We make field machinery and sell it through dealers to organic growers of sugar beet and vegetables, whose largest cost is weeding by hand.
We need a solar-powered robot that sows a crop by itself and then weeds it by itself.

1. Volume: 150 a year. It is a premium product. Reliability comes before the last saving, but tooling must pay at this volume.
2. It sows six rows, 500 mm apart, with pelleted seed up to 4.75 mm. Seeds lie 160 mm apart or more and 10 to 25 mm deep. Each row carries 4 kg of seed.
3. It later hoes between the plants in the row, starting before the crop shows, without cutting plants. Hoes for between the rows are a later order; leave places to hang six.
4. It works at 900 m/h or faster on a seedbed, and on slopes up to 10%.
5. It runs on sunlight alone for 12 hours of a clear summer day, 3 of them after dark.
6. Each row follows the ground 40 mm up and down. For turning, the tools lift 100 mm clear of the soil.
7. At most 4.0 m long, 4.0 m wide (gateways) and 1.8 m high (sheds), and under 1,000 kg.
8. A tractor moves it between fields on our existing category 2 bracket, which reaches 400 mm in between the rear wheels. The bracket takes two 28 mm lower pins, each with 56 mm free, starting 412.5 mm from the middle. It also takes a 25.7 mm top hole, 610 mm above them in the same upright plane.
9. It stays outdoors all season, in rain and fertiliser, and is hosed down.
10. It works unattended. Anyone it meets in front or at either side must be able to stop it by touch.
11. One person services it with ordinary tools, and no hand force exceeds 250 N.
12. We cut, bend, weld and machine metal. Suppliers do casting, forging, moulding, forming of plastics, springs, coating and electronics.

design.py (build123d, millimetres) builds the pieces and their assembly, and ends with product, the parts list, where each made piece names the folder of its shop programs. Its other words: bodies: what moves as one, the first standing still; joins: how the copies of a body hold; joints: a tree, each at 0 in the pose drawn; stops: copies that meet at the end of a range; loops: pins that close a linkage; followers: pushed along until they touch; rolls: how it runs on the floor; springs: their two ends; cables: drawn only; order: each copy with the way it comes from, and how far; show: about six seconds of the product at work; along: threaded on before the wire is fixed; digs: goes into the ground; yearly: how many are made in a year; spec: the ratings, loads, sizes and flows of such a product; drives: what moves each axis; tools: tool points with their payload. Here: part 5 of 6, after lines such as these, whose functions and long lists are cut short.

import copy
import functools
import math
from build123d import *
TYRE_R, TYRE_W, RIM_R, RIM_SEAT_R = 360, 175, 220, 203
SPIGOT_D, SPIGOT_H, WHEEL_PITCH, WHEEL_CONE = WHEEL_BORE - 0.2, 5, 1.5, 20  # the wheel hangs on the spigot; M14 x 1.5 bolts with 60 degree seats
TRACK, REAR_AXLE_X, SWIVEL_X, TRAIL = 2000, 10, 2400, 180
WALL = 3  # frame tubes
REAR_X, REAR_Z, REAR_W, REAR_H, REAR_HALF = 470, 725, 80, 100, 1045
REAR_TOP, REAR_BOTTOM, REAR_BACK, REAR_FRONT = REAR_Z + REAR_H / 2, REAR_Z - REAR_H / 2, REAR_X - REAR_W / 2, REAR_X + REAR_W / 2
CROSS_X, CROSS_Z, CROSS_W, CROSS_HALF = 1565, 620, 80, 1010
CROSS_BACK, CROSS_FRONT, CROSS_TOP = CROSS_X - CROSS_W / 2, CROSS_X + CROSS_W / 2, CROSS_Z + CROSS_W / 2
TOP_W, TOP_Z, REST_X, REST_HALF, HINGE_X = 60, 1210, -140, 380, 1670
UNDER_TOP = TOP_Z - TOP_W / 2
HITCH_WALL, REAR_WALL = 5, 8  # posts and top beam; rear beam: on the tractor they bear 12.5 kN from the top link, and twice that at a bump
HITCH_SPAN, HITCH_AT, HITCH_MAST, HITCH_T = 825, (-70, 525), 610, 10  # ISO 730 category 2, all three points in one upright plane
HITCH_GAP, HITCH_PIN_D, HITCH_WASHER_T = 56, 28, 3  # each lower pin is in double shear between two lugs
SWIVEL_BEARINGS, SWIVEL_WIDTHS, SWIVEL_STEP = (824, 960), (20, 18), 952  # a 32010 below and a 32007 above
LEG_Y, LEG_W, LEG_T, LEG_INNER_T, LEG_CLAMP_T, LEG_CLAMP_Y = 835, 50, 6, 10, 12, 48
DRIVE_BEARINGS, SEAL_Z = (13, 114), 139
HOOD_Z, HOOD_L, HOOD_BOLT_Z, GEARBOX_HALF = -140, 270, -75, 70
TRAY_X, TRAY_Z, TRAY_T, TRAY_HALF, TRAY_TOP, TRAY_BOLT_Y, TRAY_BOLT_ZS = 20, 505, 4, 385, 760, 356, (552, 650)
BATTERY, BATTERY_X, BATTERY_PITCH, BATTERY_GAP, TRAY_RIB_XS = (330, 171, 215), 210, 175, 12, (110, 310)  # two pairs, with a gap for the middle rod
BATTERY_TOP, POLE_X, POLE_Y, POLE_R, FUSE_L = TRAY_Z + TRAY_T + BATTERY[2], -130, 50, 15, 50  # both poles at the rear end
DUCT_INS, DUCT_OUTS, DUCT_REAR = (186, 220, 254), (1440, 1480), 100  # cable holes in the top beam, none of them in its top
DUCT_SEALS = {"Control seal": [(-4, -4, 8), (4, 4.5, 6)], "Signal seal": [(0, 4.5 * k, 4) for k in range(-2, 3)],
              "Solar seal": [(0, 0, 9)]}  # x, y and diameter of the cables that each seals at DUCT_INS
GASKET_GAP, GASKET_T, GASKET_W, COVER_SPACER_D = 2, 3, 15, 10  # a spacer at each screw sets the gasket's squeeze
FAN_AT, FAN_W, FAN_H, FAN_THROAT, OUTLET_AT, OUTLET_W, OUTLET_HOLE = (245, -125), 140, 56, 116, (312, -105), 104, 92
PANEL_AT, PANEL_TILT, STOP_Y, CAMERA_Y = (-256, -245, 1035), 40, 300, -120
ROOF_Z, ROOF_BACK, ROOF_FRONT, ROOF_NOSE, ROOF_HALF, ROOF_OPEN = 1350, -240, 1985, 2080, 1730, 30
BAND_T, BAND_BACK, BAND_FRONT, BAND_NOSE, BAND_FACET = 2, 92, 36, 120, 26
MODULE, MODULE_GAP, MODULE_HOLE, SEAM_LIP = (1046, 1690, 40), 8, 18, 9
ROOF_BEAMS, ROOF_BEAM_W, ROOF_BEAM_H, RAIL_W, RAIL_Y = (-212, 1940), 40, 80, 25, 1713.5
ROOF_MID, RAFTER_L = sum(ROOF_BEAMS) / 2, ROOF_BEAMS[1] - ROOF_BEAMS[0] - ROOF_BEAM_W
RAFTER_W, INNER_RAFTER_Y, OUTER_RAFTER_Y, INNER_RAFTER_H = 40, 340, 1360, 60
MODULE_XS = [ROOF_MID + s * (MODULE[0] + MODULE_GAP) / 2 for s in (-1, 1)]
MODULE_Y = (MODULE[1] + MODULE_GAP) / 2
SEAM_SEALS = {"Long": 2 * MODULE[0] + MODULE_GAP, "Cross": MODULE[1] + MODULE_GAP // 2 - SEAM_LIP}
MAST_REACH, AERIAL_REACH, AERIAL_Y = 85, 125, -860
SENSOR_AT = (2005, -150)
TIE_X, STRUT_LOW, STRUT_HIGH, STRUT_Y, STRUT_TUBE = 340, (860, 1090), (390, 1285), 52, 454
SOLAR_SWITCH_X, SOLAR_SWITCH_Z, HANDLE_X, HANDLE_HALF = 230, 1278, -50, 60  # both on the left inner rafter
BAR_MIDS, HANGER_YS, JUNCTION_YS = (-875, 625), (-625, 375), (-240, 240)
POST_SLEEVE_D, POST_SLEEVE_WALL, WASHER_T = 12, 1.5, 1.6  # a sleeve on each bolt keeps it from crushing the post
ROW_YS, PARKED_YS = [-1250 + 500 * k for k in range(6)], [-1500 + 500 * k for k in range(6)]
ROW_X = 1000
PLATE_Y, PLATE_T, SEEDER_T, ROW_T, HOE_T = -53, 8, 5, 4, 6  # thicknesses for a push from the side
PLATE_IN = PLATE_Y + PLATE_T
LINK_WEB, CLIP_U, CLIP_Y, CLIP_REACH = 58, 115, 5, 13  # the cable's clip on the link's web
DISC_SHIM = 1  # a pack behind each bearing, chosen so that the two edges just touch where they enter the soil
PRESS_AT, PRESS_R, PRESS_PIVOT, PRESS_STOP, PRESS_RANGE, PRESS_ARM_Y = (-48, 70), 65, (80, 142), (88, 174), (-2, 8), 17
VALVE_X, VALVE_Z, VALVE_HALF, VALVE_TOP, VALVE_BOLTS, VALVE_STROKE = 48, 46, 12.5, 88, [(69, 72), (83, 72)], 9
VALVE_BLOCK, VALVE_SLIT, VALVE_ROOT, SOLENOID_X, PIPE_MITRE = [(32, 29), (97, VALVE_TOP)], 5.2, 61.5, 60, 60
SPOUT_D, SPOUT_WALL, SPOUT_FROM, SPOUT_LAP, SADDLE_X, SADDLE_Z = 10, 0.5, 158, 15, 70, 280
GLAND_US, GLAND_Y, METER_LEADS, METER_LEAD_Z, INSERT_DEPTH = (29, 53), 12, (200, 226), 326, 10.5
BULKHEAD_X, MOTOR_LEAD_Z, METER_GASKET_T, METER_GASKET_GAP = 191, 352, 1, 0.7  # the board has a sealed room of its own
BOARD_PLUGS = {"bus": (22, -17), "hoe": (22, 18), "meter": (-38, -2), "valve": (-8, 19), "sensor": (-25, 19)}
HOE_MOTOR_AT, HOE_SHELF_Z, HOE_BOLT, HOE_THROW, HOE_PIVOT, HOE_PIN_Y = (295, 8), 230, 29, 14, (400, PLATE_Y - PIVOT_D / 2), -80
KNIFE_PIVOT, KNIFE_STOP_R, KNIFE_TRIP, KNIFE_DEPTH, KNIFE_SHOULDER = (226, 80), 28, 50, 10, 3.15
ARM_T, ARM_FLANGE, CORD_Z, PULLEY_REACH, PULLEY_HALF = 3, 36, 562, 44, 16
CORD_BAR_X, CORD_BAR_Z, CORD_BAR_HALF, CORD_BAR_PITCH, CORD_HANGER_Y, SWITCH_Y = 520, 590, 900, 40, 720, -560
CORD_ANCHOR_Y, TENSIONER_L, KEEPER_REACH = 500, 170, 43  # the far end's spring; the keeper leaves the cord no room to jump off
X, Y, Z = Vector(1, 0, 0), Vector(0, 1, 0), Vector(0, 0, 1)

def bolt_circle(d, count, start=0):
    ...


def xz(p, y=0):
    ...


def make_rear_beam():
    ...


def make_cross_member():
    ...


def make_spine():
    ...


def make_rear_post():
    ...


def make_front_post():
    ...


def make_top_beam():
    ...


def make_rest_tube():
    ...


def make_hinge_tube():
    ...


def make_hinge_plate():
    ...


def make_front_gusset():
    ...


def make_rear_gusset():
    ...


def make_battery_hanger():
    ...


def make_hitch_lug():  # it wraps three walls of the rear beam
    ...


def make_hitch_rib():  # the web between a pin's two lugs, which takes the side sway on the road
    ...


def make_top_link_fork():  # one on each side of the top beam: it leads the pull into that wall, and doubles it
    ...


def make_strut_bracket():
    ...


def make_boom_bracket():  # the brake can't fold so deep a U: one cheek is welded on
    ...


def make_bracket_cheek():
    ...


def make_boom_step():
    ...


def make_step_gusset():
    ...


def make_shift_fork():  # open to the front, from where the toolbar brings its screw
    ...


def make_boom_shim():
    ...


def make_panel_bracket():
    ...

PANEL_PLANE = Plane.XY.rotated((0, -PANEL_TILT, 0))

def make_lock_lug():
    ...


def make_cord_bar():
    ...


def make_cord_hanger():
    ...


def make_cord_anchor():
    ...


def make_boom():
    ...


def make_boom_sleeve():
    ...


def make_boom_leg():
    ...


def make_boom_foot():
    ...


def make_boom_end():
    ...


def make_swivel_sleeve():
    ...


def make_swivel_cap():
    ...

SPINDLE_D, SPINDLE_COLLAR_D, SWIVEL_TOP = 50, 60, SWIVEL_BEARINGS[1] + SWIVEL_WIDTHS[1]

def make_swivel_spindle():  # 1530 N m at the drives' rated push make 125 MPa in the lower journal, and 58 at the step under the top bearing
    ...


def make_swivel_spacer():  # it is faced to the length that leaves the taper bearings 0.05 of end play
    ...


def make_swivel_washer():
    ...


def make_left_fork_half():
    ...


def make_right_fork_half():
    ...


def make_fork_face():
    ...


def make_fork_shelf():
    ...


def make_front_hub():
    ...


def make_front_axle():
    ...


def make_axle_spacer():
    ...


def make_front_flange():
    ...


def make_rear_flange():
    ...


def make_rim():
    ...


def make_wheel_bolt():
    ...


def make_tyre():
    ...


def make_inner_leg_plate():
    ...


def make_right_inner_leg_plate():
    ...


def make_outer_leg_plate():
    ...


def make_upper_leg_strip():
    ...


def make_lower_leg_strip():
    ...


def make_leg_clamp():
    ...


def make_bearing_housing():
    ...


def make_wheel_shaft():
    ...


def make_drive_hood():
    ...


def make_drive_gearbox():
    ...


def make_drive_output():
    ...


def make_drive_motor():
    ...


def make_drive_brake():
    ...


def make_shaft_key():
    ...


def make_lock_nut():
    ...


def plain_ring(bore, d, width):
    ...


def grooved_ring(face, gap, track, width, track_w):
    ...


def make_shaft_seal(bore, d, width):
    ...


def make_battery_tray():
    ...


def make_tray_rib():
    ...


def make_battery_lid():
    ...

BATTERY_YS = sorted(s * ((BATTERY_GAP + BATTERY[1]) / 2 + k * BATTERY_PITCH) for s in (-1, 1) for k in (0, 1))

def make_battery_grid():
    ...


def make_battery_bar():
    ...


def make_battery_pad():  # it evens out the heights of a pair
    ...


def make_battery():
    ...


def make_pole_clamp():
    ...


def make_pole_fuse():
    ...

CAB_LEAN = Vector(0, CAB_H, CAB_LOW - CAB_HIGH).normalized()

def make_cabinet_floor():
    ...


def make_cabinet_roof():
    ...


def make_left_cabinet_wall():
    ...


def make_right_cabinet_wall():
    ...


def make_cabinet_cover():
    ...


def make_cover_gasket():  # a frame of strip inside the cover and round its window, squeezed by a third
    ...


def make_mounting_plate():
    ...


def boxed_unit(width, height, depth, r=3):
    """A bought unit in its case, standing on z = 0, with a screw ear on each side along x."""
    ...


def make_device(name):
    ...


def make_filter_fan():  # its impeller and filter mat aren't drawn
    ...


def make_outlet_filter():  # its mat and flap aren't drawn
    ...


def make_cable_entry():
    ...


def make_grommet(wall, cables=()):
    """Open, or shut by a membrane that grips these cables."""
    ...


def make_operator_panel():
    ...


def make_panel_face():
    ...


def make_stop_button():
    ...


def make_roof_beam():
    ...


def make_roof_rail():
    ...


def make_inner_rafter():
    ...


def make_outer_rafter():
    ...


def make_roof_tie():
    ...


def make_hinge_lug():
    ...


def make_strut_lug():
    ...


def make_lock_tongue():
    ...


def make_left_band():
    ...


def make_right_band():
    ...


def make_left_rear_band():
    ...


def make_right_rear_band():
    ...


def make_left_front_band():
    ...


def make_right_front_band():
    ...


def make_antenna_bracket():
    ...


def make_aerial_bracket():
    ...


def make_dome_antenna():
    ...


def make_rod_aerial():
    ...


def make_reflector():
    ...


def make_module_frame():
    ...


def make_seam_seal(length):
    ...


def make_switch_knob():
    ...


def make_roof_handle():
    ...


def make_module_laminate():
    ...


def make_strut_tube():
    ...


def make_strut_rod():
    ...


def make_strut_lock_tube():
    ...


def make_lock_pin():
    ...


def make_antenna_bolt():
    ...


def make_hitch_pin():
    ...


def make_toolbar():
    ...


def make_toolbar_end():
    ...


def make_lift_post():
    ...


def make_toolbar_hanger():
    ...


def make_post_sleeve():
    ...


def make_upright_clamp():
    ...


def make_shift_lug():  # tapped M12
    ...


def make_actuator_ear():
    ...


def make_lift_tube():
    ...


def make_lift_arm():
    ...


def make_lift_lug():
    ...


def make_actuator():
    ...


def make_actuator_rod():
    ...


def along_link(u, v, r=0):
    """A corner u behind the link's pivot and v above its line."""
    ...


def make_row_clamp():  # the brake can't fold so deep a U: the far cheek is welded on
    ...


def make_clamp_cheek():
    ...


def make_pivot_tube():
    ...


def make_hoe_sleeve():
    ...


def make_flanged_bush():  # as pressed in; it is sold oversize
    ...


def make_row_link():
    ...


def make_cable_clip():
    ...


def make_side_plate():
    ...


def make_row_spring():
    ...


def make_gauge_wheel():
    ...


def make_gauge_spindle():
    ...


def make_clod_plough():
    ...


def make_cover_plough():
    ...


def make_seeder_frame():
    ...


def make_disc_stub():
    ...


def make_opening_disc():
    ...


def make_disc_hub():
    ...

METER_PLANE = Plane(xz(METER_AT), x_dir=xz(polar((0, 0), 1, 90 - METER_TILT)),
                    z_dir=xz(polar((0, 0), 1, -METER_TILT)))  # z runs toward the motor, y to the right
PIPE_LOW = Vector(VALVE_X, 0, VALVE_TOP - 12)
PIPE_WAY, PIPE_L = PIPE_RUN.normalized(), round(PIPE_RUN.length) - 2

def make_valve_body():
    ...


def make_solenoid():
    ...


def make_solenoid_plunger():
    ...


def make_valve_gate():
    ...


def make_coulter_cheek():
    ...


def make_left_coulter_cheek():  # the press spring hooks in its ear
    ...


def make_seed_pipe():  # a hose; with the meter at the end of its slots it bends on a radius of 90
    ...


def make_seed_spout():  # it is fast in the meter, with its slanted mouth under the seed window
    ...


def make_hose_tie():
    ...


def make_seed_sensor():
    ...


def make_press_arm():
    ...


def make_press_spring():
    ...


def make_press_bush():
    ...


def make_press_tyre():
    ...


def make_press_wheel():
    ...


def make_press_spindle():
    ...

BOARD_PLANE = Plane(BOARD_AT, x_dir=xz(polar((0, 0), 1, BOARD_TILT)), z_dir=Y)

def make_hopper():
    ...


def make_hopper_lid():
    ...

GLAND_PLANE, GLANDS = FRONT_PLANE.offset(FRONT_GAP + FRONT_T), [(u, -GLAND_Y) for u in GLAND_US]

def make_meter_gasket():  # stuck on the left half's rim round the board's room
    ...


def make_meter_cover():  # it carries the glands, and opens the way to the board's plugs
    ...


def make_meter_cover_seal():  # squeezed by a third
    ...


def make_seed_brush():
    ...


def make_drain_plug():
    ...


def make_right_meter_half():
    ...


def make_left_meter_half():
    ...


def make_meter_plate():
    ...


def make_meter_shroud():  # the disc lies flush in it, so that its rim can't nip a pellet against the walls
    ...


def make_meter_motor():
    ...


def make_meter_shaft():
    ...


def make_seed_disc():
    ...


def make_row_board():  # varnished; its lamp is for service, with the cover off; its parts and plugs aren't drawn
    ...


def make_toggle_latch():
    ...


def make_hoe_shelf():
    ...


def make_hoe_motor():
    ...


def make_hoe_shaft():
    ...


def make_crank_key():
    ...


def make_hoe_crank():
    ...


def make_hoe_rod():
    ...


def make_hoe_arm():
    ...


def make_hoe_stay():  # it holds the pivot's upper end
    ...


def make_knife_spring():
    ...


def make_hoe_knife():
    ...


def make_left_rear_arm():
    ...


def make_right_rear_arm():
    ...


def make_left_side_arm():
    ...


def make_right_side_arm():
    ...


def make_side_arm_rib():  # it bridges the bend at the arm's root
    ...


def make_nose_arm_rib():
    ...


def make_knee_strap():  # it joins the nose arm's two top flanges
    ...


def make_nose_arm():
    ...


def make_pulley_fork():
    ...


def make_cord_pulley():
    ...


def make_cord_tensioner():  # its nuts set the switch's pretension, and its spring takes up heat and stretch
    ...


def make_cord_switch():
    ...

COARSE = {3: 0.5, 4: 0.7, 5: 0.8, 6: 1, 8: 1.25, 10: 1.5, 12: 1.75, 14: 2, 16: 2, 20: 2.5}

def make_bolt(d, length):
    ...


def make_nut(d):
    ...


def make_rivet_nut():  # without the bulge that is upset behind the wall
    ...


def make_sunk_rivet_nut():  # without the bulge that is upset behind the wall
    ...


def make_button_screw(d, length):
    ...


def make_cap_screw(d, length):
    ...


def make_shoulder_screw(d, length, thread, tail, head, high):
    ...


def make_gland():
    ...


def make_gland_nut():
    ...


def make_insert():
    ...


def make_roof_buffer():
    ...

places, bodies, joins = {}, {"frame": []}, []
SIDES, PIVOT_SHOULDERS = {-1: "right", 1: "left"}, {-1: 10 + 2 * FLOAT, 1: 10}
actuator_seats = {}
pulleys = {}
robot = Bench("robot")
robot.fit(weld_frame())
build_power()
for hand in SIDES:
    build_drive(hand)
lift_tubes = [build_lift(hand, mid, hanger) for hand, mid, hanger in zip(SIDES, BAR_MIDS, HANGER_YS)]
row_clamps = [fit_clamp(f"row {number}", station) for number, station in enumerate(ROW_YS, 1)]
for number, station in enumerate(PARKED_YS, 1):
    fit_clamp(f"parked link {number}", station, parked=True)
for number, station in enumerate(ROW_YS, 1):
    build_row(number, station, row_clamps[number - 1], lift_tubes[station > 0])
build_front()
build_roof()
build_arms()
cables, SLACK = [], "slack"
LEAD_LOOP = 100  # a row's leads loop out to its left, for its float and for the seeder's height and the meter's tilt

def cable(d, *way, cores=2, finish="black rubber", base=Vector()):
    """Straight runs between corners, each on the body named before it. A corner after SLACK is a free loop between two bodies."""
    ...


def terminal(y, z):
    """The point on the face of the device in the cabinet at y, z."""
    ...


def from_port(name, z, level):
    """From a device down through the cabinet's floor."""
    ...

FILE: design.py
def wire_cabinet():
    red, low, high, x = "red rubber", BATTERY_TOP + 5.5, BATTERY_TOP + 14.5, BATTERY_X + POLE_X
    plus, minus = ([y + s * POLE_Y for y in BATTERY_YS] for s in SIDES)
    for k in (0, 2):
        cable(8, (x, minus[k] + POLE_R, low), (x, plus[k + 1] - POLE_R, low), cores=1)
    cable(8, (x + 32, plus[0] + POLE_R, low), (x + 32, plus[2] - POLE_R, low), cores=1, finish=red)
    cable(8, (x - POLE_R, minus[1], low), (x - 44, minus[1], low), (x - 44, minus[3], low), (x - POLE_R, minus[3], low), cores=1)
    for name, y, reach, finish in (("minus", minus[1], POLE_R, "black rubber"), ("plus", plus[2], FUSE_L, red)):
        cable(8, *from_port(name, 845, TRAY_TOP - 5), (x + 100, y, TRAY_TOP - 5), (x + 72, y, high), (x + reach, y, high), cores=1, finish=finish)
    for d, x, start, end in (
            (8, 250, (125, 835), (18, 838)), (8, 280, (-16, 872), (-72, 872)), (8, 280, (-92, 845), (-150, 845)),
            (8, 280, (-160, 872), (-160, 930)),  # to the contactors
            (8, 305, (-112, 922), (-56, 922)), (8, 305, (2, 922), (60, 918)),  # drivers
            (8, 255, (2, 1020), (48, 803)), (8, 245, (78, 803), (150, 828)),  # charger, charge fuse, battery stud
            (5, 268, (22, 880), (125, 920)), (5, 268, (145, 970), (160, 1085)), (5, 268, (128, 970), (128, 1016)), (5, 270, (66, 1085), (66, 1045)),
            (5, 250, (80, 1085), (78, 884)),  # control
            (4, 262, (60, 860), (-62, 858)), (4, 292, (-96, 884), (-132, 884)), (5, 274, (64, 1102), (-16, 972)), (5, 315, (-58, 972), (-104, 972)),
            (5, 315, (6, 960), (48, 968))):  # coils, CAN
        cable(d, terminal(*start), (x, *start), (x, *end), terminal(*end))
    cable(4, terminal(FAN_AT[1], 1130), (*FAN_AT, 1130), (*FAN_AT, UNDER_TOP))


def wire_chassis():
    over, under, gap = TRAY_TOP - 9, REAR_BOTTOM - 9, REAR_BACK - 26

    def under_beam(name, z, y):
        return [*from_port(name, z, over), (300, y, over), (gap, y, over), (gap, y, under)]

    y = SWITCH_Y + 26
    cable(6, *under_beam("cord", 846, 36)[:-1], (gap, 36, under - 56), (REAR_FRONT + 5, 36, under - 56), (REAR_FRONT + 5, y + 85, under - 56),
          (REAR_X, y + 30, under - 30), (REAR_X, y, under - 30), cores=4)
    for (s, side), mid, box in zip(SIDES.items(), BAR_MIDS, JUNCTION_YS):
        leg, motor = s * (LEG_Y - 8), s * (LEG_Y - 185)
        cable(12, *under_beam(f"{side} wheel", 950, -46 + 16 * s), (REAR_FRONT + 7, -46 + 16 * s, under), (REAR_FRONT + 7, s * 90 - 46, under - 28),
              (REAR_FRONT + 7, s * 770, under - 28), (400, leg, 610), (170, leg, 420), (150, motor, TYRE_R),
              (REAR_AXLE_X + 62, motor, TYRE_R), cores=8)
        y, z, level = 36 + 20 * s, REAR_TOP + 22 + 6 * s, CROSS_TOP + 16
        turn = [(1260, 37, z), (1290, 37, 735), (1400, -80, 700)] if s < 0 else [(1380, 37, z)]
        cable(10, *under_beam(f"{side} tools", 940, y)[:-1], (gap, y, under - 45), (500, y, under - 45), (540, y, under - 30), (720, 48, z - 12),
              (790, 37, z), *turn, (CROSS_X, s * 120, level), (CROSS_X, box - s * 55, level), cores=9)
        seat = actuator_seats[s]
        plug = seat.from_local_coords((0, 80, 140))
        cable(7, (CROSS_X, box + s * 55, level + 4), (CROSS_X, mid + s * 20, level + 4), (CROSS_X + 20, mid + s * 75, level + 14), SLACK,
              plug + seat.z_dir * 170, f"{side} actuator", plug, cores=5)


def wire_row(n, y):
    base, link, carrier = Vector(ROW_X, y, 0), f"link {n}", f"carrier {n}"
    place = [row for row in ROW_YS if (row > 0) == (y > 0)].index(y)
    socket, lane = Vector(CROSS_X - 28 - ROW_X, JUNCTION_YS[y > 0] - y + 35 * (place - 1), CROSS_TOP + 16), 460 + 10 * (abs(y) // 500)
    down = [(socket.X - 22, socket.Y, z) for z in (socket.Z, lane + 85)]
    along = [(590, socket.Y, lane), (590, LEAD_LOOP, lane)] if abs(socket.Y - LEAD_LOOP) > 100 else [(590, LEAD_LOOP, lane)]
    gland = lambda k, out: GLAND_PLANE.from_local_coords((*GLANDS[k], out))
    plug = lambda name: BOARD_PLANE.from_local_coords((*BOARD_PLUGS[name], 1.6))
    over = lambda name, v: Vector(plug(name).X, v, plug(name).Z)
    ahead, behind = (xz(along_link(u, LINK_WEB + 4.5), CLIP_Y) for u in (30, 165))
    cable(6, socket, *down, *along, (590, LEAD_LOOP, 365), SLACK, ahead, link, behind, SLACK, behind + Y * LEAD_LOOP,
          carrier, gland(1, 130) + Y * LEAD_LOOP, gland(1, 130), gland(1, -16), over("bus", GLAND_Y), plug("bus"), cores=4, base=base)
    motor = Vector(*HOE_MOTOR_AT, HOE_SHELF_Z + 85)
    cable(5, carrier, plug("hoe"), over("hoe", GLAND_Y), gland(0, -14), gland(0, 56), gland(0, 56) + Y * LEAD_LOOP,
          motor + X * 92 + Y * LEAD_LOOP, motor + X * 92, motor + X * 52, cores=4, base=base)
    cable(4, carrier, plug("meter"), over("meter", -2), *[(BULKHEAD_X + u, -2, MOTOR_LEAD_Z) for u in (17, -17)],
          METER_PLANE.from_local_coords((42, -10, 62)), METER_PLANE.from_local_coords((21, -10, 62)), cores=4, base=base)
    u0, u1 = METER_LEADS
    cable(3, carrier, plug("valve"), over("valve", -1.5), (u1, -1.5, METER_LEAD_Z + 14), (u1, -1.5, 290), (u1, 7, 236),
          (126, 7, 215), (126, 7, VALVE_Z), (SOLENOID_X + 34, 7, VALVE_Z), base=base)
    eye = PIPE_LOW + PIPE_WAY * 22
    cable(3, carrier, plug("sensor"), over("sensor", -1.5), (u0, -1.5, METER_LEAD_Z + 16), (u0, -1.5, 290), (150, -8, 236),
          (92, -8, 215), (88, -28, 185), eye - Y * 30, eye - Y * 11, cores=3, base=base)


def wire_roof():
    top, below, hollow = TOP_Z + TOP_W / 2, ROOF_Z - MODULE[2] - 8, ROOF_Z - 16
    rafter_y, switch_y, level = INNER_RAFTER_Y + RAFTER_W / 2 + 5, INNER_RAFTER_Y + RAFTER_W / 2 + 30, SOLAR_SWITCH_Z
    x = DUCT_OUTS[0]
    cable(9, terminal(0, 1120), (DUCT_INS[2], 0, 1120), (DUCT_INS[2], 0, TOP_Z - 8), (x, 0, TOP_Z - 8), (x, 0, 1125), (x, 70, 1125),
          (x + 60, 70, 1215), SLACK, (HINGE_X - 70, 110, top), "roof", (HINGE_X - 70, rafter_y + 2, top - 4), (HINGE_X - 170, rafter_y, level),
          (SOLAR_SWITCH_X + 200, rafter_y, level), (SOLAR_SWITCH_X + 100, switch_y, level), (SOLAR_SWITCH_X + 35, switch_y, level))
    for s in SIDES:
        side, seam, x, y = s * (MODULE_Y - MODULE[1] / 2 + 114), ROOF_MID, SOLAR_SWITCH_X - 90 + 10 * s, switch_y - 10 * s
        cable(8, "roof", (MODULE_XS[1] - 55, side, hollow), (seam + 110, side, hollow), (seam + 50, side, below), (seam - 50, side, below),
              (seam - 110, side, hollow), (MODULE_XS[0] + 55, side, hollow))
        across = [(x, side, hollow)] if s > 0 else [(x + 80, side, hollow), (x, side, below), (x, 70, below), (x, 140, hollow)]
        cable(8, "roof", (MODULE_XS[0] - 55, side, hollow), *across, (x, y, hollow), (x, y, level), (SOLAR_SWITCH_X - 35, y, level))

    def duct(k, y, z):
        """From a device up into the top beam, out of its underside at the front, and up beside it."""
        lane, x, out, aside, loop = DUCT_SEALS["Signal seal"][k][1], DUCT_INS[1], DUCT_OUTS[1], -40 - 5 * k, 1152 - 6 * k
        return [terminal(y, z), (x, y, z), (x, lane, 1116 + 7 * k), (x, lane, TOP_Z + 12), (out, lane, TOP_Z + 12), (out, lane, loop),
                (out, aside, loop), (out, aside, top + 30 - 6 * k), (HINGE_X - 115, aside, top + 30 - 6 * k)]

    x0, x1, low = ROOF_BEAMS[0], ROOF_BEAMS[1], ROOF_Z - BAND_BACK - BAND_FACET - 6
    for k, y, mast, x in ((0, 92, AERIAL_Y, x0 - AERIAL_REACH), (1, 104, 0, x0 - MAST_REACH)):
        back = -292 + 8 * k
        cable(4, *duct(k, y, 1040), SLACK, (HINGE_X + 10, -150 + 8 * k, top + 30 - 6 * k), "roof", (HINGE_X - 115, back, below),
              (TIE_X + 160, back, below), (TIE_X + 80, back, hollow), (TIE_X - 80, back, hollow),
              (x0 + 120, mast - 50, hollow if mast else below), (x0 + 36, mast - 50, top + 20), (x0 + 30, mast - 50, low),
              (ROOF_BACK - 14, mast - 50, low), (x, mast - 50, ROOF_Z - 10),
              *([(x, mast - 50, ROOF_Z + 30), (x, mast - 14, ROOF_Z + 30)] if mast else [(x, -50, ROOF_Z + 34)]))
    for k, y, z, v, end in ((2, 116, 1046, 3, [(SENSOR_AT[0], SENSOR_AT[1] + 83, ROOF_Z + 16), (x1 + MAST_REACH, -50, ROOF_Z + 35)]),
                            (3, 118, 1100, -3, [(SENSOR_AT[0], SENSOR_AT[1] + 77, ROOF_Z + 10), (SENSOR_AT[0], SENSOR_AT[1] + 35, ROOF_Z + 10)])):
        hole = SENSOR_AT[1] + 80 + v
        cable(4, *duct(k, y, z), SLACK, (HINGE_X, -30 + v, below), "roof", (x1 - 110, hole, top + 20), (SENSOR_AT[0], hole, top + 20), *end)
    cable(4, *duct(4, 135, 1125), (HINGE_X + 20, CAMERA_Y, top + 6), (HINGE_X + 65, CAMERA_Y, top + 12), (HINGE_X + 65, CAMERA_Y, TOP_Z + 23))
    panel = Plane(Pos(PANEL_AT) * PANEL_PLANE.location)
    (xa, ya), (xb, yb) = ((DUCT_INS[0] + u, v) for u, v, _ in DUCT_SEALS["Control seal"])
    cable(8, terminal(150, 1100), (xa, 150, 1100), (xa, ya, 1120), (xa, ya, TOP_Z), (DUCT_REAR, ya, TOP_Z), (DUCT_REAR, -80, TOP_Z),
          (HITCH_AT[0], -80, TOP_Z), (-75, -80, 1070), (-105, -100, 985), panel.from_local_coords((0, 75, -110)),
          panel.from_local_coords((0, 75, 0)), cores=4)
    cable(6, terminal(68, 874), (xb, 68, 874), (xb, 68, 1060), (xb, yb, 1095), (xb, yb, TOP_Z), (DUCT_REAR, yb, TOP_Z), (DUCT_REAR, 70, TOP_Z),
          (HITCH_AT[0], 70, TOP_Z), (HITCH_AT[0], STOP_Y - 60, TOP_Z), (HITCH_AT[0], STOP_Y, 1140), (REST_X + 30, STOP_Y, 1140), cores=4)
    x = x0 + ROOF_BEAM_W / 2 + 2.5  # the handle's pull cord is hooked up along the rear beam
    cable(5, "roof", (HANDLE_X - HANDLE_HALF - 2, rafter_y + 15, level), (x, rafter_y + 15, level), (x, rafter_y + 615, level), cores=1,
          finish="black plastic")


def string_stop_cord():
    """From the switch round the five pulleys to the tensioner."""
    r, z = 34.5, CORD_BAR_Z + 5
    centres = [Vector(REAR_X, -CORD_HANGER_Y - 40, z), *[pulleys[name]
                                                         for name in ("Right rear arm", "Right side arm", "Nose arm", "Left side arm",
                                                                 "Left rear arm")], Vector(REAR_X, CORD_HANGER_Y + 40, z)]
    through = [["frame", (REAR_X, SWITCH_Y - 56, z), -Y], ["frame", centres[0], -Y]]
    for before, centre, after in zip(centres, centres[1:], centres[2:]):
        ways = [(centre - before).normalized(), (after - centre).normalized()]
        for way in (ways[0], ways[0] + ways[1], ways[1]):
            way = Vector(way.X, way.Y, 0).normalized()
            through.append(["frame", centre + way.cross(Z) * r, way])
    cables.append({"d": 4, "finish": "#e0342c plastic",
                   "through": [*through, ["frame", centres[-1], -Y], ["frame", (REAR_X, CORD_ANCHOR_Y + TENSIONER_L, z), -Y]]})


wire_cabinet()
wire_chassis()
wire_roof()
for number, station in enumerate(ROW_YS, 1):
    wire_row(number, station)
string_stop_cord()

# ================================================================ what each piece is
STAINLESS, STEEL_LOOK, GREEN = "stainless steel 304", "brushed stainless steel", "#14a34a paint"
OTHER_MATERIALS = {
    **{f"{side} {part}band": ("aluminium 5052-H32", GREEN) for side in ("Left", "Right") for part in ("", "rear ", "front ")},
    "Opening disc": ("stainless steel 420", STEEL_LOOK), "Hoe knife": ("stainless steel 420", STEEL_LOOK),
    "Right meter half": ("ASA", "black plastic"), "Left meter half": ("ASA", "black plastic"), "Meter cover": ("ASA", "black plastic"),
    "Hopper": ("HDPE", "#dfe3f5 plastic"), "Hopper lid": ("ASA", "#f1f1fa plastic"), "Row board": ("FR4", "green"),
    **{name: ("acetal (POM)", "black plastic") for name in ("Seed disc", "Meter shroud", "Valve body", "Valve gate", "Hoe rod", "Press bush")}}


def thread(male, d, z0, z1, at=(0, 0), pitch=None):
    return {"male": male, "d": d, "pitch": pitch or COARSE[d], "from": [at[0], at[1], z0], "to": [at[0], at[1], z1]}


def bought(name, finish, grams, material=None, threads=None):
    return {"bought": name, "finish": finish, "grams": grams, **({"material": material} if material else {}),
            **({"threads": threads} if threads else {})}


def rings(name, sold_as, inner_grams, outer_grams):
    return {f"{name} {ring} ring": bought(sold_as, "steel", grams, "bearing steel 100Cr6")
            for ring, grams in (("inner", inner_grams), ("outer", outer_grams))}


GEARMOTOR = "geared motor 24 V 400 W 400:1, hollow output 38, with spring brake and encoder, IP65"
ACTUATOR = "linear actuator 24 V 3500 N, 200 stroke, self-locking, with potentiometer and end switches, IP66"
METER_MOTOR = "geared stepper motor NEMA 17 27:1, 24 V 1.2 A, sealed shaft"
HOE_MOTOR = "geared servo motor 24 V 60 W 25:1 with driver and absolute encoder, IP65"
SOLENOID = "potted pull solenoid 24 V 8 W with return spring and plunger wiper, 19 x 34, IP67"
STRUT = "gas spring 14/28, 800 N extended and 1100 N compressed, one of the pair with a safety locking tube for 5 kN"
GAUGE, PRESS = "gauge wheel 180 x 65 with sealed M12 spindle", "press wheel 130 x 20 with sealed M10 spindle"
MODULE_NAME, WHEEL_NAME = "solar module 400 W, 1690 x 1046 x 40", "implement wheel 5.5 x 16, 5 x 140, with lug tyre 720 x 175"
PULLEY = "rope pulley 76 x 27 on a bush 8 x 28"
SOLAR_SWITCH = "PV disconnect switch 150 V 32 A, two poles, lockable, in box, IP66"
PANEL_NAME, STOP_NAME = "operator panel 24 V with screen, keys and joystick, IP65", "emergency stop button in box, two channels, IP66"
BOUGHT = {
    "Rim": bought(WHEEL_NAME, "#c3ccd6 paint", 9500, "mild steel S235"), "Tyre": bought(WHEEL_NAME, "black rubber", 14000, "rubber NR"),

    "Drive gearbox": bought(GEARMOTOR, "grey paint", 9000,
                            threads=[{"male": False, "d": 8, "pitch": 1.25, "from": [s * 25, GEARBOX_HALF, HOOD_BOLT_Z],
                                      "to": [s * 25, GEARBOX_HALF - 15, HOOD_BOLT_Z]} for s in SIDES]),
    "Drive output": bought(GEARMOTOR, "steel", 1400), "Drive motor": bought(GEARMOTOR, "dark grey paint", 3400),
    "Drive brake": bought(GEARMOTOR, "black paint", 1000),
    **rings("Wheel bearing", "taper roller bearing 32008 X", 170, 110), **rings("Swivel bearing", "taper roller bearing 32007 X", 140, 90),
    **rings("Swivel thrust bearing", "taper roller bearing 32010 X", 235, 135),
    "Swivel seal": bought("shaft seal DIN 3760 AS 60 x 80 x 8", "black rubber", 30, "rubber NBR"),
    "Swivel cap": bought("hub grease cap 62 with bead", "zinc steel", 50, "steel DC01"),
    **rings("Hub bearing", "sealed ball bearing 6205-2RS", 65, 65), **rings("Disc bearing", "sealed ball bearing 6201-2RS", 12, 25),
    "Shaft seal": bought("cassette shaft seal 50 x 72 x 10", "black rubber", 45, "rubber NBR"),
    "Wheel bolt M14x22": bought("wheel bolt M14 x 1.5 x 22 with 60 degree cone, 10.9", "zinc steel", 65, "bolt steel 23MnB4",
                                [thread(True, 14, -5, -22, pitch=WHEEL_PITCH)]),
    "Shaft key": bought("parallel key DIN 6885 A 10 x 8 x 90", "steel", 55, "steel C45"),
    "Lock nut": bought("self-locking shaft nut KMK 8, M40 x 1.5", "steel", 85, "steel C45", [thread(False, 40, 0, 9, pitch=1.5)]),
    "Hitch pin": bought("lower link pin category 2, 28 x 76, with head and M20 end", "zinc steel", 580, "steel C45",
                        [thread(True, 20, -HITCH_GAP - 2 * HITCH_T, -HITCH_GAP - 2 * HITCH_T - 30)]),
    "Hitch nut": {"bought": "ISO10511 M20", "finish": "zinc steel"},
    "Shift screw M12x180": bought("hexagon screw M12 x 180, threaded up to its head", STEEL_LOOK, 150, STAINLESS, [thread(True, 12, 0, -180)]),
    "Battery": bought("lithium iron phosphate battery 12.8 V 100 Ah, 330 x 171 x 215, with protection circuit for two in series and two in parallel",
                      "black plastic", 11000),
    "Battery pad": bought("self-adhesive EPDM strip 24 x 3, 340 long", "black rubber", 28, "rubber EPDM"),
    "Pole clamp": bought("insulated battery pole clamp", "black plastic", 70),
    "Pole fuse": bought("insulated battery pole clamp with fuse 58 V 125 A", "red plastic", 120),
    "Rivet nut": bought("blind rivet nut M4 with small head, 6 x 11", STEEL_LOOK, 1, STAINLESS, [thread(False, 4, -4, -11)]),
    "Sunk rivet nut": bought("blind rivet nut M5 with countersunk head, 7 x 12", STEEL_LOOK, 1.6, STAINLESS, [thread(False, 5, -5, -12)]),
    "Solar charger": bought("MPPT solar charger 150 V 60 A for 24 V", "blue paint", 3000),
    "Controller": bought("PLC 24 V with RS-485 and CAN", "light grey plastic", 450),
    "RTK receiver": bought("two-antenna RTK receiver with modem, 24 V 6 W", "aluminium", 550),
    "Wheel driver": bought("motor driver 24 V 40 A with brake output and encoder input", "black paint", 350),
    "Lift driver": bought("motor driver 24 V with two 10 A H-bridges, two fused 20 A outputs and RS-485", "black plastic", 180),
    "Converter": bought("DC converter 24 V to 24 V 120 W", "aluminium", 420),
    "Contactor": bought("DC contactor 24 V coil, 100 A", "black plastic", 380),
    "Fuse box": bought("fuse box 32 V with 100 A main fuse and six ways", "black plastic", 260),
    "Safety relay": bought("safety relay 24 V, two channels, manual reset", "yellow plastic", 190),
    "Isolator": bought("battery isolator switch 48 V 150 A with recessed handle", "black plastic", 330),
    "Charge fuse": bought("fuse holder 58 V with 80 A fuse", "black plastic", 60),
    "Filter fan": bought("hooded roof filter fan 24 V 5 W with thermostat, 55 m3/h free and 40 with its outlet, IP54", "light grey plastic", 520),
    "Outlet filter": bought("outlet filter 92 x 92 with non-return flap, IP54", "light grey plastic", 70),
    "Cover spacer": bought("spacer ring 5.3 x 10 x 2", STEEL_LOOK, 0.9, STAINLESS),
    "Cover gasket": bought("self-adhesive EPDM sponge strip, 3 thick", "black foam", 25, "foam"),
    **{name: bought(f"snap-in membrane grommet for hole 25, {len(cables)} ways, IP66", "black rubber", 2, "rubber EPDM")
       for name, cables in DUCT_SEALS.items()},
    "Cable entry": bought("membrane cable entry plate with strain relief, seven ways, IP66", "black plastic", 110, "PA6"),
    **{name: bought(f"snap-in cable grommet for hole 25, wall {wall}", "black rubber", 1, "rubber EPDM")
       for name, wall in (("Grommet", WALL), ("Duct grommet", HITCH_WALL), ("Band grommet", BAND_T))},
    "Operator panel": bought(PANEL_NAME, "#9aa1a8 plastic", 1400, threads=[thread(False, 6, 0, 12, (s * 30, 0)) for s in SIDES]),
    "Panel face": bought(PANEL_NAME, "#1d2a24 plastic", 250),
    "Stop box": bought(STOP_NAME, "yellow plastic", 190), "Stop button": bought(STOP_NAME, "red plastic", 30),
    "Camera": bought("network camera 24 V 3 W, IP67", "white plastic", 220), "Rain sensor": bought("rain sensor 24 V 1 W", "white plastic", 90),
    "Junction box": bought("junction box 24 V 20 A with four IP67 sockets, a 5 A fuse in each row's", "black plastic", 240),
    "Cord switch": bought("pull-cord emergency stop switch, two channels, IP67", "#a82820 paint", 420),
    "Cord pulley": bought(PULLEY, "black plastic", 90, "PA6"), "Pulley bush": bought(PULLEY, STEEL_LOOK, 13, STAINLESS),
    "Cord tensioner": bought("rope tensioner M8, 60 of adjustment, with end spring 70 N and clamp for 4 mm rope", STEEL_LOOK, 150, STAINLESS,
                             [thread(True, 8, 45, -35)]),
    "Module frame": bought(MODULE_NAME, "aluminium", 3000, "aluminium 6063-T6"),
    "Flange nut M6": bought("serrated flange nut DIN 6923 M6", STEEL_LOOK, 3, STAINLESS, [thread(False, 6, 0, 6)]),
    **{f"{name} seam seal": bought(f"T-profile seal for an 8 mm module gap, {length} long", "#b4b8bc rubber", round(0.1 * length), "rubber EPDM")
       for name, length in SEAM_SEALS.items()},
    "Solar switch": bought(SOLAR_SWITCH, "light grey plastic", 260), "Solar switch knob": bought(SOLAR_SWITCH, "red plastic", 15),
    "Roof handle": bought("bow handle 120 with pull cord", "black plastic", 60, "PA6-GF30"),
    "Module laminate": bought(MODULE_NAME, "#4a5266 paint", 16000, "glass"),
    "Dome antenna": bought("GNSS survey antenna, 5/8-11 mount", "white plastic", 400, threads=[thread(False, 15.88, 0, 16, pitch=2.309)]),
    "Rod aerial": bought("LTE rod aerial, 5/8-11 mount", "black plastic", 140, threads=[thread(False, 15.88, 0, 16, pitch=2.309)]),
    "Antenna bolt": bought("hexagon bolt 5/8-11 x 5/8", STEEL_LOOK, 60, STAINLESS, [thread(True, 15.88, 0, -16, pitch=2.309)]),
    **{f"{colour} reflector": bought(f"{colour.lower()} reflector 104 x 40", finish, 35, "acrylic")
       for colour, finish in (("Amber", "#f07c14 plastic"), ("White", "#e6e6ea plastic"), ("Red", "#c01420 plastic"))},
    "Strut tube": bought(STRUT, "black paint", 800), "Strut rod": bought(STRUT, "black paint", 600), "Roof buffer": {"bought": "FOOT 30x10"},
    "Strut lock tube": bought(STRUT, "black paint", 590),
    "Lock pin": bought("ball lock pin 10 x 25", STEEL_LOOK, 30, STAINLESS),
    "Actuator": bought(ACTUATOR, "#24272d paint", 3300), "Actuator rod": bought(ACTUATOR, "chrome", 600, "steel C45"),
    "Flanged bush": bought("flanged polymer bush 12 x 14 x 9", "#c9b27c plastic", 1, "PA6"),
    "Gauge wheel": bought(GAUGE, "#2a2b2e rubber", 1100, "rubber NR"),
    "Gauge spindle": bought(GAUGE, "steel", 170, "steel C45", [thread(True, 12, PLATE_IN, PLATE_Y - 16)]),
    "Press tyre": bought(PRESS, "black rubber", 110, "rubber NR"), "Press wheel": bought(PRESS, "zinc steel", 420, "mild steel S235"),
    "Press spindle": bought(PRESS, "steel", 55, "steel C45", [thread(True, 10, PRESS_ARM_Y, PRESS_ARM_Y + 18)]),
    "Disc shim": bought("shim rings DIN 988 12 x 18, pack of 1 mm in steps of 0.1", STEEL_LOOK, 1, STAINLESS),
    "Solenoid": bought(SOLENOID, "zinc steel", 55), "Solenoid plunger": bought(SOLENOID, "steel", 9, threads=[thread(True, 4, -2, -10)]),
    "Seed pipe": {**bought(f"polyurethane hose 12 x 10, {SPOUT_FROM + SPOUT_LAP} long", "clear", 7, "TPU"), "tube": 12},
    "Hose tie": bought("cable tie 4 wide, as hose clip", "black plastic", 0.3, "PA6"),
    "Seed sensor": bought("ring light barrier 24 V, bore 12", "black plastic", 15),
    "Meter motor": bought(METER_MOTOR, "black paint", 480, threads=[thread(False, 3, 3, 11, at) for at in bolt_circle(32, 4, 45)]),
    "Meter gasket": bought("self-adhesive EPDM sponge strip 3 x 1", "black foam", 0.3, "foam"),
    "Meter cover seal": bought("self-adhesive EPDM sponge frame 72 x 74, 3 thick", "black foam", 1, "foam"),
    "Seed brush": bought("strip brush 4 x 10, 16 long, soft nylon", "black plastic", 1, "PA6"),
    "Drain plug": bought("push-in plug with pull knob for hole 18", "black rubber", 3, "rubber EPDM"),
    "Meter shaft": bought(METER_MOTOR, "steel", 15),
    "Hoe motor": bought(HOE_MOTOR, "black paint", 1700),
    "Hoe shaft": bought(HOE_MOTOR, "steel", 40), "Crank key": bought("parallel key DIN 6885 B 4 x 4 x 12", "steel", 1.5, "steel C45"),
    "Cable clip": bought("P-clip for 6 mm cable, hole 4.3", "black plastic", 1, "PA6"),
    "Toggle latch": bought("toggle latch with keeper, 88 long", STEEL_LOOK, 28, STAINLESS), "Insert M6": {"bought": "INSERT M6x10"},
    "Cable gland": {"bought": "GLAND M12"},
    "Gland nut": bought("gland lock nut M12 x 1.5", "black plastic", 1, "PA6", [thread(False, 12, 0, 4, pitch=1.5)]),
    **{f"Shoulder screw 12x{length}": bought(f"shoulder screw ISO 7379 12 x {length}, M10", STEEL_LOOK, 25 + 0.9 * length, STAINLESS,
                                             [thread(True, 10, -length, -length - 16)]) for length in (10, 20, 80)},
    "Knife screw 10x3": bought("shoulder screw DIN 923 M8 x 3", STEEL_LOOK, 12, STAINLESS, [thread(True, 8, -KNIFE_SHOULDER, -KNIFE_SHOULDER - 11)]),
    "Rod screw 8x6": bought("shoulder screw DIN 923 M6 x 6", STEEL_LOOK, 7, STAINLESS, [thread(True, 6, -6, -13)])}
U_BOLTS = {"U-bolt M8x60": (8, 60, 78), "U-bolt M10x80": (10, 80, 102), "U-bolt M12x100": (12, 100, 112)}  # thread, span, leg
for name, (d, span, leg) in U_BOLTS.items():
    BOUGHT[name] = bought(f"square U-bolt M{d}, {span} x {leg}", STEEL_LOOK, round(0.0062 * d * d * (span + 2 * leg + 2 * d)), STAINLESS,
                          [thread(True, d, leg, leg - 3.5 * d, (s * (span + d) / 2, 0)) for s in SIDES])
STANDARDS = {"Bolt": "ISO4017", "Nut": "ISO10511", "Thin nut": "ISO4035", "Dome nut": "DIN1587", "Button screw": "ISO7380", "Sunk screw": "ISO10642",
             "Cap screw": "ISO4762", "Set screw": "ISO4026", "Washer": "ISO7089", "Tapping screw": "TAPPING", "Tie rod": "ROD"}


def described(name):
    kind, _, size = name.rpartition(" ")
    if name in BOUGHT:
        return BOUGHT[name]
    if kind in STANDARDS:
        return {"bought": f"{STANDARDS[kind]} {size}", "finish": STEEL_LOOK, "material": STAINLESS}
    material, finish = OTHER_MATERIALS.get(name, (STAINLESS, STEEL_LOOK))
    planned = {"threads": [thread(True, 40, 2, DRIVE_BEARINGS[0] + 1, pitch=1.5)]} if name == "Wheel shaft" else {}
    return {"folder": name.lower().replace(" ", "_"), "material": material, "finish": finish, **planned}


def copies(name, piece):
    return [place * piece for place in places[name]]


if __name__ == "__main__":
    assembly = Compound(children=[
        *copies("Rear beam", make_rear_beam()),  # Rear beam
        *copies("Rear post", make_rear_post()),  # Rear post
        *copies("Spine", make_spine()),  # Spine
        *copies("Front post", make_front_post()),  # Front post
        *copies("Cross member", make_cross_member()),  # Cross member
        *copies("Front gusset", make_front_gusset()),  # Front gusset
        *copies("Rear gusset", make_rear_gusset()),  # Rear gusset
        *copies("Battery hanger", make_battery_hanger()),  # Battery hanger
        *copies("Hitch lug", make_hitch_lug()),  # Hitch lug
        *copies("Hitch rib", make_hitch_rib()),  # Hitch rib
        *copies("Cord hanger", make_cord_hanger()),  # Cord hanger
        *copies("Cord anchor", make_cord_anchor()),  # Cord anchor
        *copies("Cord bar", make_cord_bar()),  # Cord bar
        *copies("Boom bracket", make_boom_bracket()),  # Boom bracket
        *copies("Bracket cheek", make_bracket_cheek()),  # Bracket cheek
        *copies("Boom step", make_boom_step()),  # Boom step
        *copies("Step gusset", make_step_gusset()),  # Step gusset
        *copies("Shift fork", make_shift_fork()),  # Shift fork
        *copies("Cabinet floor", make_cabinet_floor()),  # Cabinet floor
        *copies("Cabinet roof", make_cabinet_roof()),  # Cabinet roof
        *copies("Right cabinet wall", make_right_cabinet_wall()),  # Right cabinet wall
        *copies("Left cabinet wall", make_left_cabinet_wall()),  # Left cabinet wall
        *copies("Mounting plate", make_mounting_plate()),  # Mounting plate
        *copies("Top beam", make_top_beam()),  # Top beam
        *copies("Rest tube", make_rest_tube()),  # Rest tube
        *copies("Hinge tube", make_hinge_tube()),  # Hinge tube
        *copies("Hinge plate", make_hinge_plate()),  # Hinge plate
        *copies("Strut bracket", make_strut_bracket()),  # Strut bracket
        *copies("Top link fork", make_top_link_fork()),  # Top link fork
        *copies("Panel bracket", make_panel_bracket()),  # Panel bracket
        *copies("Lock lug", make_lock_lug()),  # Lock lug
        *copies("Hitch pin", make_hitch_pin()),  # Hitch pin
        *copies("Washer M20", plain_ring(21, 37, HITCH_WASHER_T)),  # Washer M20
        *copies("Hitch nut", make_nut(20)),  # Hitch nut
        *copies("Battery tray", make_battery_tray()),  # Battery tray
        *copies("Battery grid", make_battery_grid()),  # Battery grid
        *copies("Tray rib", make_tray_rib()),  # Tray rib
        *copies("Battery", make_battery()),  # Battery
        *copies("Pole fuse", make_pole_fuse()),  # Pole fuse
        *copies("Pole clamp", make_pole_clamp()),  # Pole clamp
        *copies("Battery bar", make_battery_bar()),  # Battery bar
        *copies("Battery pad", make_battery_pad()),  # Battery pad
        *copies("Battery lid", make_battery_lid()),  # Battery lid
        *copies("Solar charger", make_device("Solar charger")),  # Solar charger
        *copies("Controller", make_device("Controller")),  # Controller
        *copies("RTK receiver", make_device("RTK receiver")),  # RTK receiver
        *copies("Wheel driver", make_device("Wheel driver")),  # Wheel driver
        *copies("Lift driver", make_device("Lift driver")),  # Lift driver
        *copies("Converter", make_device("Converter")),  # Converter
        *copies("Contactor", make_device("Contactor")),  # Contactor
        *copies("Fuse box", make_device("Fuse box")),  # Fuse box
        *copies("Safety relay", make_device("Safety relay")),  # Safety relay
        *copies("Isolator", make_device("Isolator")),  # Isolator
        *copies("Charge fuse", make_device("Charge fuse")),  # Charge fuse
        *copies("Rivet nut", make_rivet_nut()),  # Rivet nut
        *copies("Sunk rivet nut", make_sunk_rivet_nut()),  # Sunk rivet nut
        *copies("Filter fan", make_filter_fan()),  # Filter fan
        *copies("Outlet filter", make_outlet_filter()),  # Outlet filter
        *copies("Cable entry", make_cable_entry()),  # Cable entry
        *copies("Grommet", make_grommet(WALL)),  # Grommet
        *copies("Duct grommet", make_grommet(HITCH_WALL)),  # Duct grommet
        *copies("Control seal", make_grommet(HITCH_WALL, DUCT_SEALS["Control seal"])),  # Control seal
        *copies("Signal seal", make_grommet(HITCH_WALL, DUCT_SEALS["Signal seal"])),  # Signal seal
        *copies("Solar seal", make_grommet(HITCH_WALL, DUCT_SEALS["Solar seal"])),  # Solar seal
        *copies("Cord tensioner", make_cord_tensioner()),  # Cord tensioner
        *copies("Cabinet cover", make_cabinet_cover()),  # Cabinet cover
        *copies("Cover gasket", make_cover_gasket()),  # Cover gasket
        *copies("Cover spacer", plain_ring(5.3, COVER_SPACER_D, GASKET_GAP * CAB_LEAN.Y)),  # Cover spacer
        *copies("Operator panel", make_operator_panel()),  # Operator panel
        *copies("Panel face", make_panel_face()),  # Panel face
        *copies("Stop box", boxed_unit(70, 60, 70, 6)),  # Stop box
        *copies("Stop button", make_stop_button()),  # Stop button
        *copies("Camera", boxed_unit(50, 46, 70, 18)),  # Camera
        *copies("Junction box", boxed_unit(110, 56, 32, 5)),  # Junction box
        *copies("Cord switch", make_cord_switch()),  # Cord switch
        *copies("Inner leg plate", make_inner_leg_plate()),  # Inner leg plate
        *copies("Right inner leg plate", make_right_inner_leg_plate()),  # Right inner leg plate
        *copies("Bearing housing", make_bearing_housing()),  # Bearing housing
        *copies("Upper leg strip", make_upper_leg_strip()),  # Upper leg strip
        *copies("Lower leg strip", make_lower_leg_strip()),  # Lower leg strip
        *copies("Outer leg plate", make_outer_leg_plate()),  # Outer leg plate
        *copies("Leg clamp", make_leg_clamp()),  # Leg clamp
        *copies("Wheel bearing outer ring", plain_ring(52.2, 68, 19)),  # Wheel bearing outer ring
        *copies("Wheel bearing inner ring", plain_ring(40, 52, 19)),  # Wheel bearing inner ring
        *copies("Shaft seal", make_shaft_seal(50, 72, 10)),  # Shaft seal
        *copies("Wheel shaft", make_wheel_shaft()),  # Wheel shaft
        *copies("Rear flange", make_rear_flange()),  # Rear flange
        *copies("Lock nut", make_lock_nut()),  # Lock nut
        *copies("Shaft key", make_shaft_key()),  # Shaft key
        *copies("Drive gearbox", make_drive_gearbox()),  # Drive gearbox
        *copies("Drive output", make_drive_output()),  # Drive output
        *copies("Drive motor", make_drive_motor()),  # Drive motor
        *copies("Drive brake", make_drive_brake()),  # Drive brake
        *copies("Drive hood", make_drive_hood()),  # Drive hood
        *copies("Rim", make_rim()),  # Rim
        *copies("Tyre", make_tyre()),  # Tyre
        *copies("Toolbar", make_toolbar()),  # Toolbar
        *copies("Toolbar end", make_toolbar_end()),  # Toolbar end
        *copies("Toolbar hanger", make_toolbar_hanger()),  # Toolbar hanger
        *copies("Upright clamp", make_upright_clamp()),  # Upright clamp
        *copies("Shift lug", make_shift_lug()),  # Shift lug
        *copies("Shift screw M12x180", make_bolt(12, 180)),  # Shift screw M12x180
        *copies("Post sleeve", make_post_sleeve()),  # Post sleeve
        *copies("Lift post", make_lift_post()),  # Lift post
        *copies("Actuator ear", make_actuator_ear()),  # Actuator ear
        *copies("Lift tube", make_lift_tube()),  # Lift tube
        *copies("Lift lug", make_lift_lug()),  # Lift lug
        *copies("Lift arm", make_lift_arm()),  # Lift arm
        *copies("Flanged bush", make_flanged_bush()),  # Flanged bush
        *copies("Actuator", make_actuator()),  # Actuator
        *copies("Actuator rod", make_actuator_rod()),  # Actuator rod
        *copies("Row clamp", make_row_clamp()),  # Row clamp
        *copies("Clamp cheek", make_clamp_cheek()),  # Clamp cheek
        *copies("Pivot tube", make_pivot_tube()),  # Pivot tube
        *copies("Row link", make_row_link()),  # Row link
        *copies("Side plate", make_side_plate()),  # Side plate
        *copies("Hoe sleeve", make_hoe_sleeve()),  # Hoe sleeve
        *copies("Hoe shelf", make_hoe_shelf()),  # Hoe shelf
        *copies("Hoe motor", make_hoe_motor()),  # Hoe motor
        *copies("Hoe shaft", make_hoe_shaft()),  # Hoe shaft
        *copies("Crank key", make_crank_key()),  # Crank key
        *copies("Hoe crank", make_hoe_crank()),  # Hoe crank
        *copies("Hoe arm", make_hoe_arm()),  # Hoe arm
        *copies("Hoe stay", make_hoe_stay()),  # Hoe stay
        *copies("Hoe rod", make_hoe_rod()),  # Hoe rod
        *copies("Rod screw 8x6", make_shoulder_screw(8, 6, 6, 7, 13, 3.1)),  # Rod screw 8x6
        *copies("Hoe knife", make_hoe_knife()),  # Hoe knife
        *copies("Knife screw 10x3", make_shoulder_screw(10, KNIFE_SHOULDER, 8, 11, 16, 3.8)),  # Knife screw 10x3
        *copies("Knife spring", make_knife_spring()),  # Knife spring
        *copies("Clod plough", make_clod_plough()),  # Clod plough
        *copies("Cover plough", make_cover_plough()),  # Cover plough
        *copies("Gauge spindle", make_gauge_spindle()),  # Gauge spindle
        *copies("Gauge wheel", make_gauge_wheel()),  # Gauge wheel
        *copies("Seeder frame", make_seeder_frame()),  # Seeder frame
        *copies("Disc stub", make_disc_stub()),  # Disc stub
        *copies("Valve body", make_valve_body()),  # Valve body
        *copies("Solenoid", make_solenoid()),  # Solenoid
        *copies("Solenoid plunger", make_solenoid_plunger()),  # Solenoid plunger
        *copies("Valve gate", make_valve_gate()),  # Valve gate
        *copies("Seed pipe", make_seed_pipe()),  # Seed pipe
        *copies("Hose tie", make_hose_tie()),  # Hose tie
        *copies("Seed spout", make_seed_spout()),  # Seed spout
        *copies("Seed sensor", make_seed_sensor()),  # Seed sensor
        *copies("Right meter half", make_right_meter_half()),  # Right meter half
        *copies("Insert M6", make_insert()),  # Insert M6
        *copies("Row board", make_row_board()),  # Row board
        *copies("Meter plate", make_meter_plate()),  # Meter plate
        *copies("Meter shroud", make_meter_shroud()),  # Meter shroud
        *copies("Meter cover", make_meter_cover()),  # Meter cover
        *copies("Meter cover seal", make_meter_cover_seal()),  # Meter cover seal
        *copies("Meter motor", make_meter_motor()),  # Meter motor
        *copies("Meter shaft", make_meter_shaft()),  # Meter shaft
        *copies("Seed disc", make_seed_disc()),  # Seed disc
        *copies("Left meter half", make_left_meter_half()),  # Left meter half
        *copies("Meter gasket", make_meter_gasket()),  # Meter gasket
        *copies("Seed brush", make_seed_brush()),  # Seed brush
        *copies("Drain plug", make_drain_plug()),  # Drain plug
        *copies("Cable gland", make_gland()),  # Cable gland
        *copies("Gland nut", make_gland_nut()),  # Gland nut
        *copies("Coulter cheek", make_coulter_cheek()),  # Coulter cheek
        *copies("Left coulter cheek", make_left_coulter_cheek()),  # Left coulter cheek
        *copies("Disc shim", plain_ring(12.1, 18, DISC_SHIM)),  # Disc shim
        *copies("Disc hub", make_disc_hub()),  # Disc hub
        *copies("Disc bearing outer ring", plain_ring(18.6, 32, 10)),  # Disc bearing outer ring
        *copies("Disc bearing inner ring", plain_ring(12, 18.4, 10)),  # Disc bearing inner ring
        *copies("Opening disc", make_opening_disc()),  # Opening disc
        *copies("Press arm", make_press_arm()),  # Press arm
        *copies("Press spring", make_press_spring()),  # Press spring
        *copies("Press bush", make_press_bush()),  # Press bush
        *copies("Press spindle", make_press_spindle()),  # Press spindle
        *copies("Press tyre", make_press_tyre()),  # Press tyre
        *copies("Press wheel", make_press_wheel()),  # Press wheel
        *copies("Hopper", make_hopper()),  # Hopper
        *copies("Toggle latch", make_toggle_latch()),  # Toggle latch
        *copies("Hopper lid", make_hopper_lid()),  # Hopper lid
        *copies("Cable clip", make_cable_clip()),  # Cable clip
        *copies("Row spring", make_row_spring()),  # Row spring
        *copies("Boom", make_boom()),  # Boom
        *copies("Swivel sleeve", make_swivel_sleeve()),  # Swivel sleeve
        *copies("Boom sleeve", make_boom_sleeve()),  # Boom sleeve
        *copies("Boom leg", make_boom_leg()),  # Boom leg
        *copies("Boom foot", make_boom_foot()),  # Boom foot
        *copies("Boom end", make_boom_end()),  # Boom end
        *copies("Boom shim", make_boom_shim()),  # Boom shim
        *copies("Swivel thrust bearing outer ring", plain_ring(64.2, 80, SWIVEL_WIDTHS[0])),  # Swivel thrust bearing outer ring
        *copies("Swivel thrust bearing inner ring", plain_ring(SPINDLE_D, 64, SWIVEL_WIDTHS[0])),  # Swivel thrust bearing inner ring
        *copies("Swivel seal", make_shaft_seal(SPINDLE_COLLAR_D, 80, 8)),  # Swivel seal
        *copies("Swivel bearing outer ring", plain_ring(47.2, 62, SWIVEL_WIDTHS[1])),  # Swivel bearing outer ring
        *copies("Swivel bearing inner ring", plain_ring(35, 47, SWIVEL_WIDTHS[1])),  # Swivel bearing inner ring
        *copies("Swivel spacer", make_swivel_spacer()),  # Swivel spacer
        *copies("Right fork half", make_right_fork_half()),  # Right fork half
        *copies("Left fork half", make_left_fork_half()),  # Left fork half
        *copies("Swivel spindle", make_swivel_spindle()),  # Swivel spindle
        *copies("Fork shelf", make_fork_shelf()),  # Fork shelf
        *copies("Fork face", make_fork_face()),  # Fork face
        *copies("Swivel washer", make_swivel_washer()),  # Swivel washer
        *copies("Swivel cap", make_swivel_cap()),  # Swivel cap
        *copies("Front hub", make_front_hub()),  # Front hub
        *copies("Front flange", make_front_flange()),  # Front flange
        *copies("Front axle", make_front_axle()),  # Front axle
        *copies("Hub bearing outer ring", grooved_ring(52, 33.8, 44.2, 15, 8.1)),  # Hub bearing outer ring
        *copies("Hub bearing inner ring", grooved_ring(25, 33.6, 44, 15, 8)),  # Hub bearing inner ring
        *copies("Axle spacer", make_axle_spacer()),  # Axle spacer
        *copies("Roof beam", make_roof_beam()),  # Roof beam
        *copies("Inner rafter", make_inner_rafter()),  # Inner rafter
        *copies("Outer rafter", make_outer_rafter()),  # Outer rafter
        *copies("Roof rail", make_roof_rail()),  # Roof rail
        *copies("Roof tie", make_roof_tie()),  # Roof tie
        *copies("Strut lug", make_strut_lug()),  # Strut lug
        *copies("Lock tongue", make_lock_tongue()),  # Lock tongue
        *copies("Hinge lug", make_hinge_lug()),  # Hinge lug
        *copies("Module frame", make_module_frame()),  # Module frame
        *copies("Module laminate", make_module_laminate()),  # Module laminate
        *copies("Long seam seal", make_seam_seal(SEAM_SEALS["Long"])),  # Long seam seal
        *copies("Cross seam seal", make_seam_seal(SEAM_SEALS["Cross"])),  # Cross seam seal
        *copies("Solar switch", boxed_unit(70, 56, 60, 6)),  # Solar switch
        *copies("Solar switch knob", make_switch_knob()),  # Solar switch knob
        *copies("Roof handle", make_roof_handle()),  # Roof handle
        *copies("Right rear band", make_right_rear_band()),  # Right rear band
        *copies("Right front band", make_right_front_band()),  # Right front band
        *copies("Left rear band", make_left_rear_band()),  # Left rear band
        *copies("Left front band", make_left_front_band()),  # Left front band
        *copies("Right band", make_right_band()),  # Right band
        *copies("Left band", make_left_band()),  # Left band
        *copies("Antenna bracket", make_antenna_bracket()),  # Antenna bracket
        *copies("Dome antenna", make_dome_antenna()),  # Dome antenna
        *copies("Antenna bolt", make_antenna_bolt()),  # Antenna bolt
        *copies("Aerial bracket", make_aerial_bracket()),  # Aerial bracket
        *copies("Rod aerial", make_rod_aerial()),  # Rod aerial
        *copies("Band grommet", make_grommet(BAND_T)),  # Band grommet
        *copies("Rain sensor", boxed_unit(70, 36, 16)),  # Rain sensor
        *copies("Amber reflector", make_reflector()),  # Amber reflector
        *copies("White reflector", make_reflector()),  # White reflector
        *copies("Red reflector", make_reflector()),  # Red reflector
        *copies("Roof buffer", make_roof_buffer()),  # Roof buffer
        *copies("Strut tube", make_strut_tube()),  # Strut tube
        *copies("Strut rod", make_strut_rod()),  # Strut rod
        *copies("Strut lock tube", make_strut_lock_tube()),  # Strut lock tube
        *copies("Lock pin", make_lock_pin()),  # Lock pin
        *copies("Right rear arm", make_right_rear_arm()),  # Right rear arm
        *copies("Pulley fork", make_pulley_fork()),  # Pulley fork
        *copies("Cord pulley", make_cord_pulley()),  # Cord pulley
        *copies("Pulley bush", plain_ring(8.2, 12, 2 * PULLEY_HALF - 4)),  # Pulley bush
        *copies("Right side arm", make_right_side_arm()),  # Right side arm
        *copies("Side arm rib", make_side_arm_rib()),  # Side arm rib
        *copies("Left rear arm", make_left_rear_arm()),  # Left rear arm
        *copies("Left side arm", make_left_side_arm()),  # Left side arm
        *copies("Nose arm", make_nose_arm()),  # Nose arm
        *copies("Nose arm rib", make_nose_arm_rib()),  # Nose arm rib
        *copies("Knee strap", make_knee_strap()),  # Knee strap
        *copies("Bolt M10x25", make_bolt(10, 25)),  # Bolt M10x25
        *copies("Bolt M12x120", make_bolt(12, 120)),  # Bolt M12x120
        *copies("Bolt M12x25", make_bolt(12, 25)),  # Bolt M12x25
        *copies("Bolt M12x30", make_bolt(12, 30)),  # Bolt M12x30
        *copies("Wheel bolt M14x22", make_wheel_bolt()),  # Wheel bolt M14x22
        *copies("Bolt M16x30", make_bolt(16, 30)),  # Bolt M16x30
        *copies("Bolt M6x12", make_bolt(6, 12)),  # Bolt M6x12
        *copies("Bolt M8x12", make_bolt(8, 12)),  # Bolt M8x12
        *copies("Bolt M8x16", make_bolt(8, 16)),  # Bolt M8x16
        *copies("Bolt M8x20", make_bolt(8, 20)),  # Bolt M8x20
        *copies("Bolt M8x25", make_bolt(8, 25)),  # Bolt M8x25
        *copies("Bolt M8x80", make_bolt(8, 80)),  # Bolt M8x80
        *copies("Washer M8", plain_ring(8.4, 16, WASHER_T)),  # Washer M8
        *copies("Button screw M4x12", make_button_screw(4, 12)),  # Button screw M4x12
        *copies("Button screw M4x16", make_button_screw(4, 16)),  # Button screw M4x16
        *copies("Button screw M4x8", make_button_screw(4, 8)),  # Button screw M4x8
        *copies("Cap screw M5x16", make_cap_screw(5, 16)),  # Cap screw M5x16
        *copies("Button screw M5x16", make_button_screw(5, 16)),  # Button screw M5x16
        *copies("Button screw M5x40", make_button_screw(5, 40)),  # Button screw M5x40
        *copies("Button screw M5x8", make_button_screw(5, 8)),  # Button screw M5x8
        *copies("Button screw M6x16", make_button_screw(6, 16)),  # Button screw M6x16
        *copies("Button screw M8x25", make_button_screw(8, 25)),  # Button screw M8x25
        *copies("Button screw M8x45", make_button_screw(8, 45)),  # Button screw M8x45
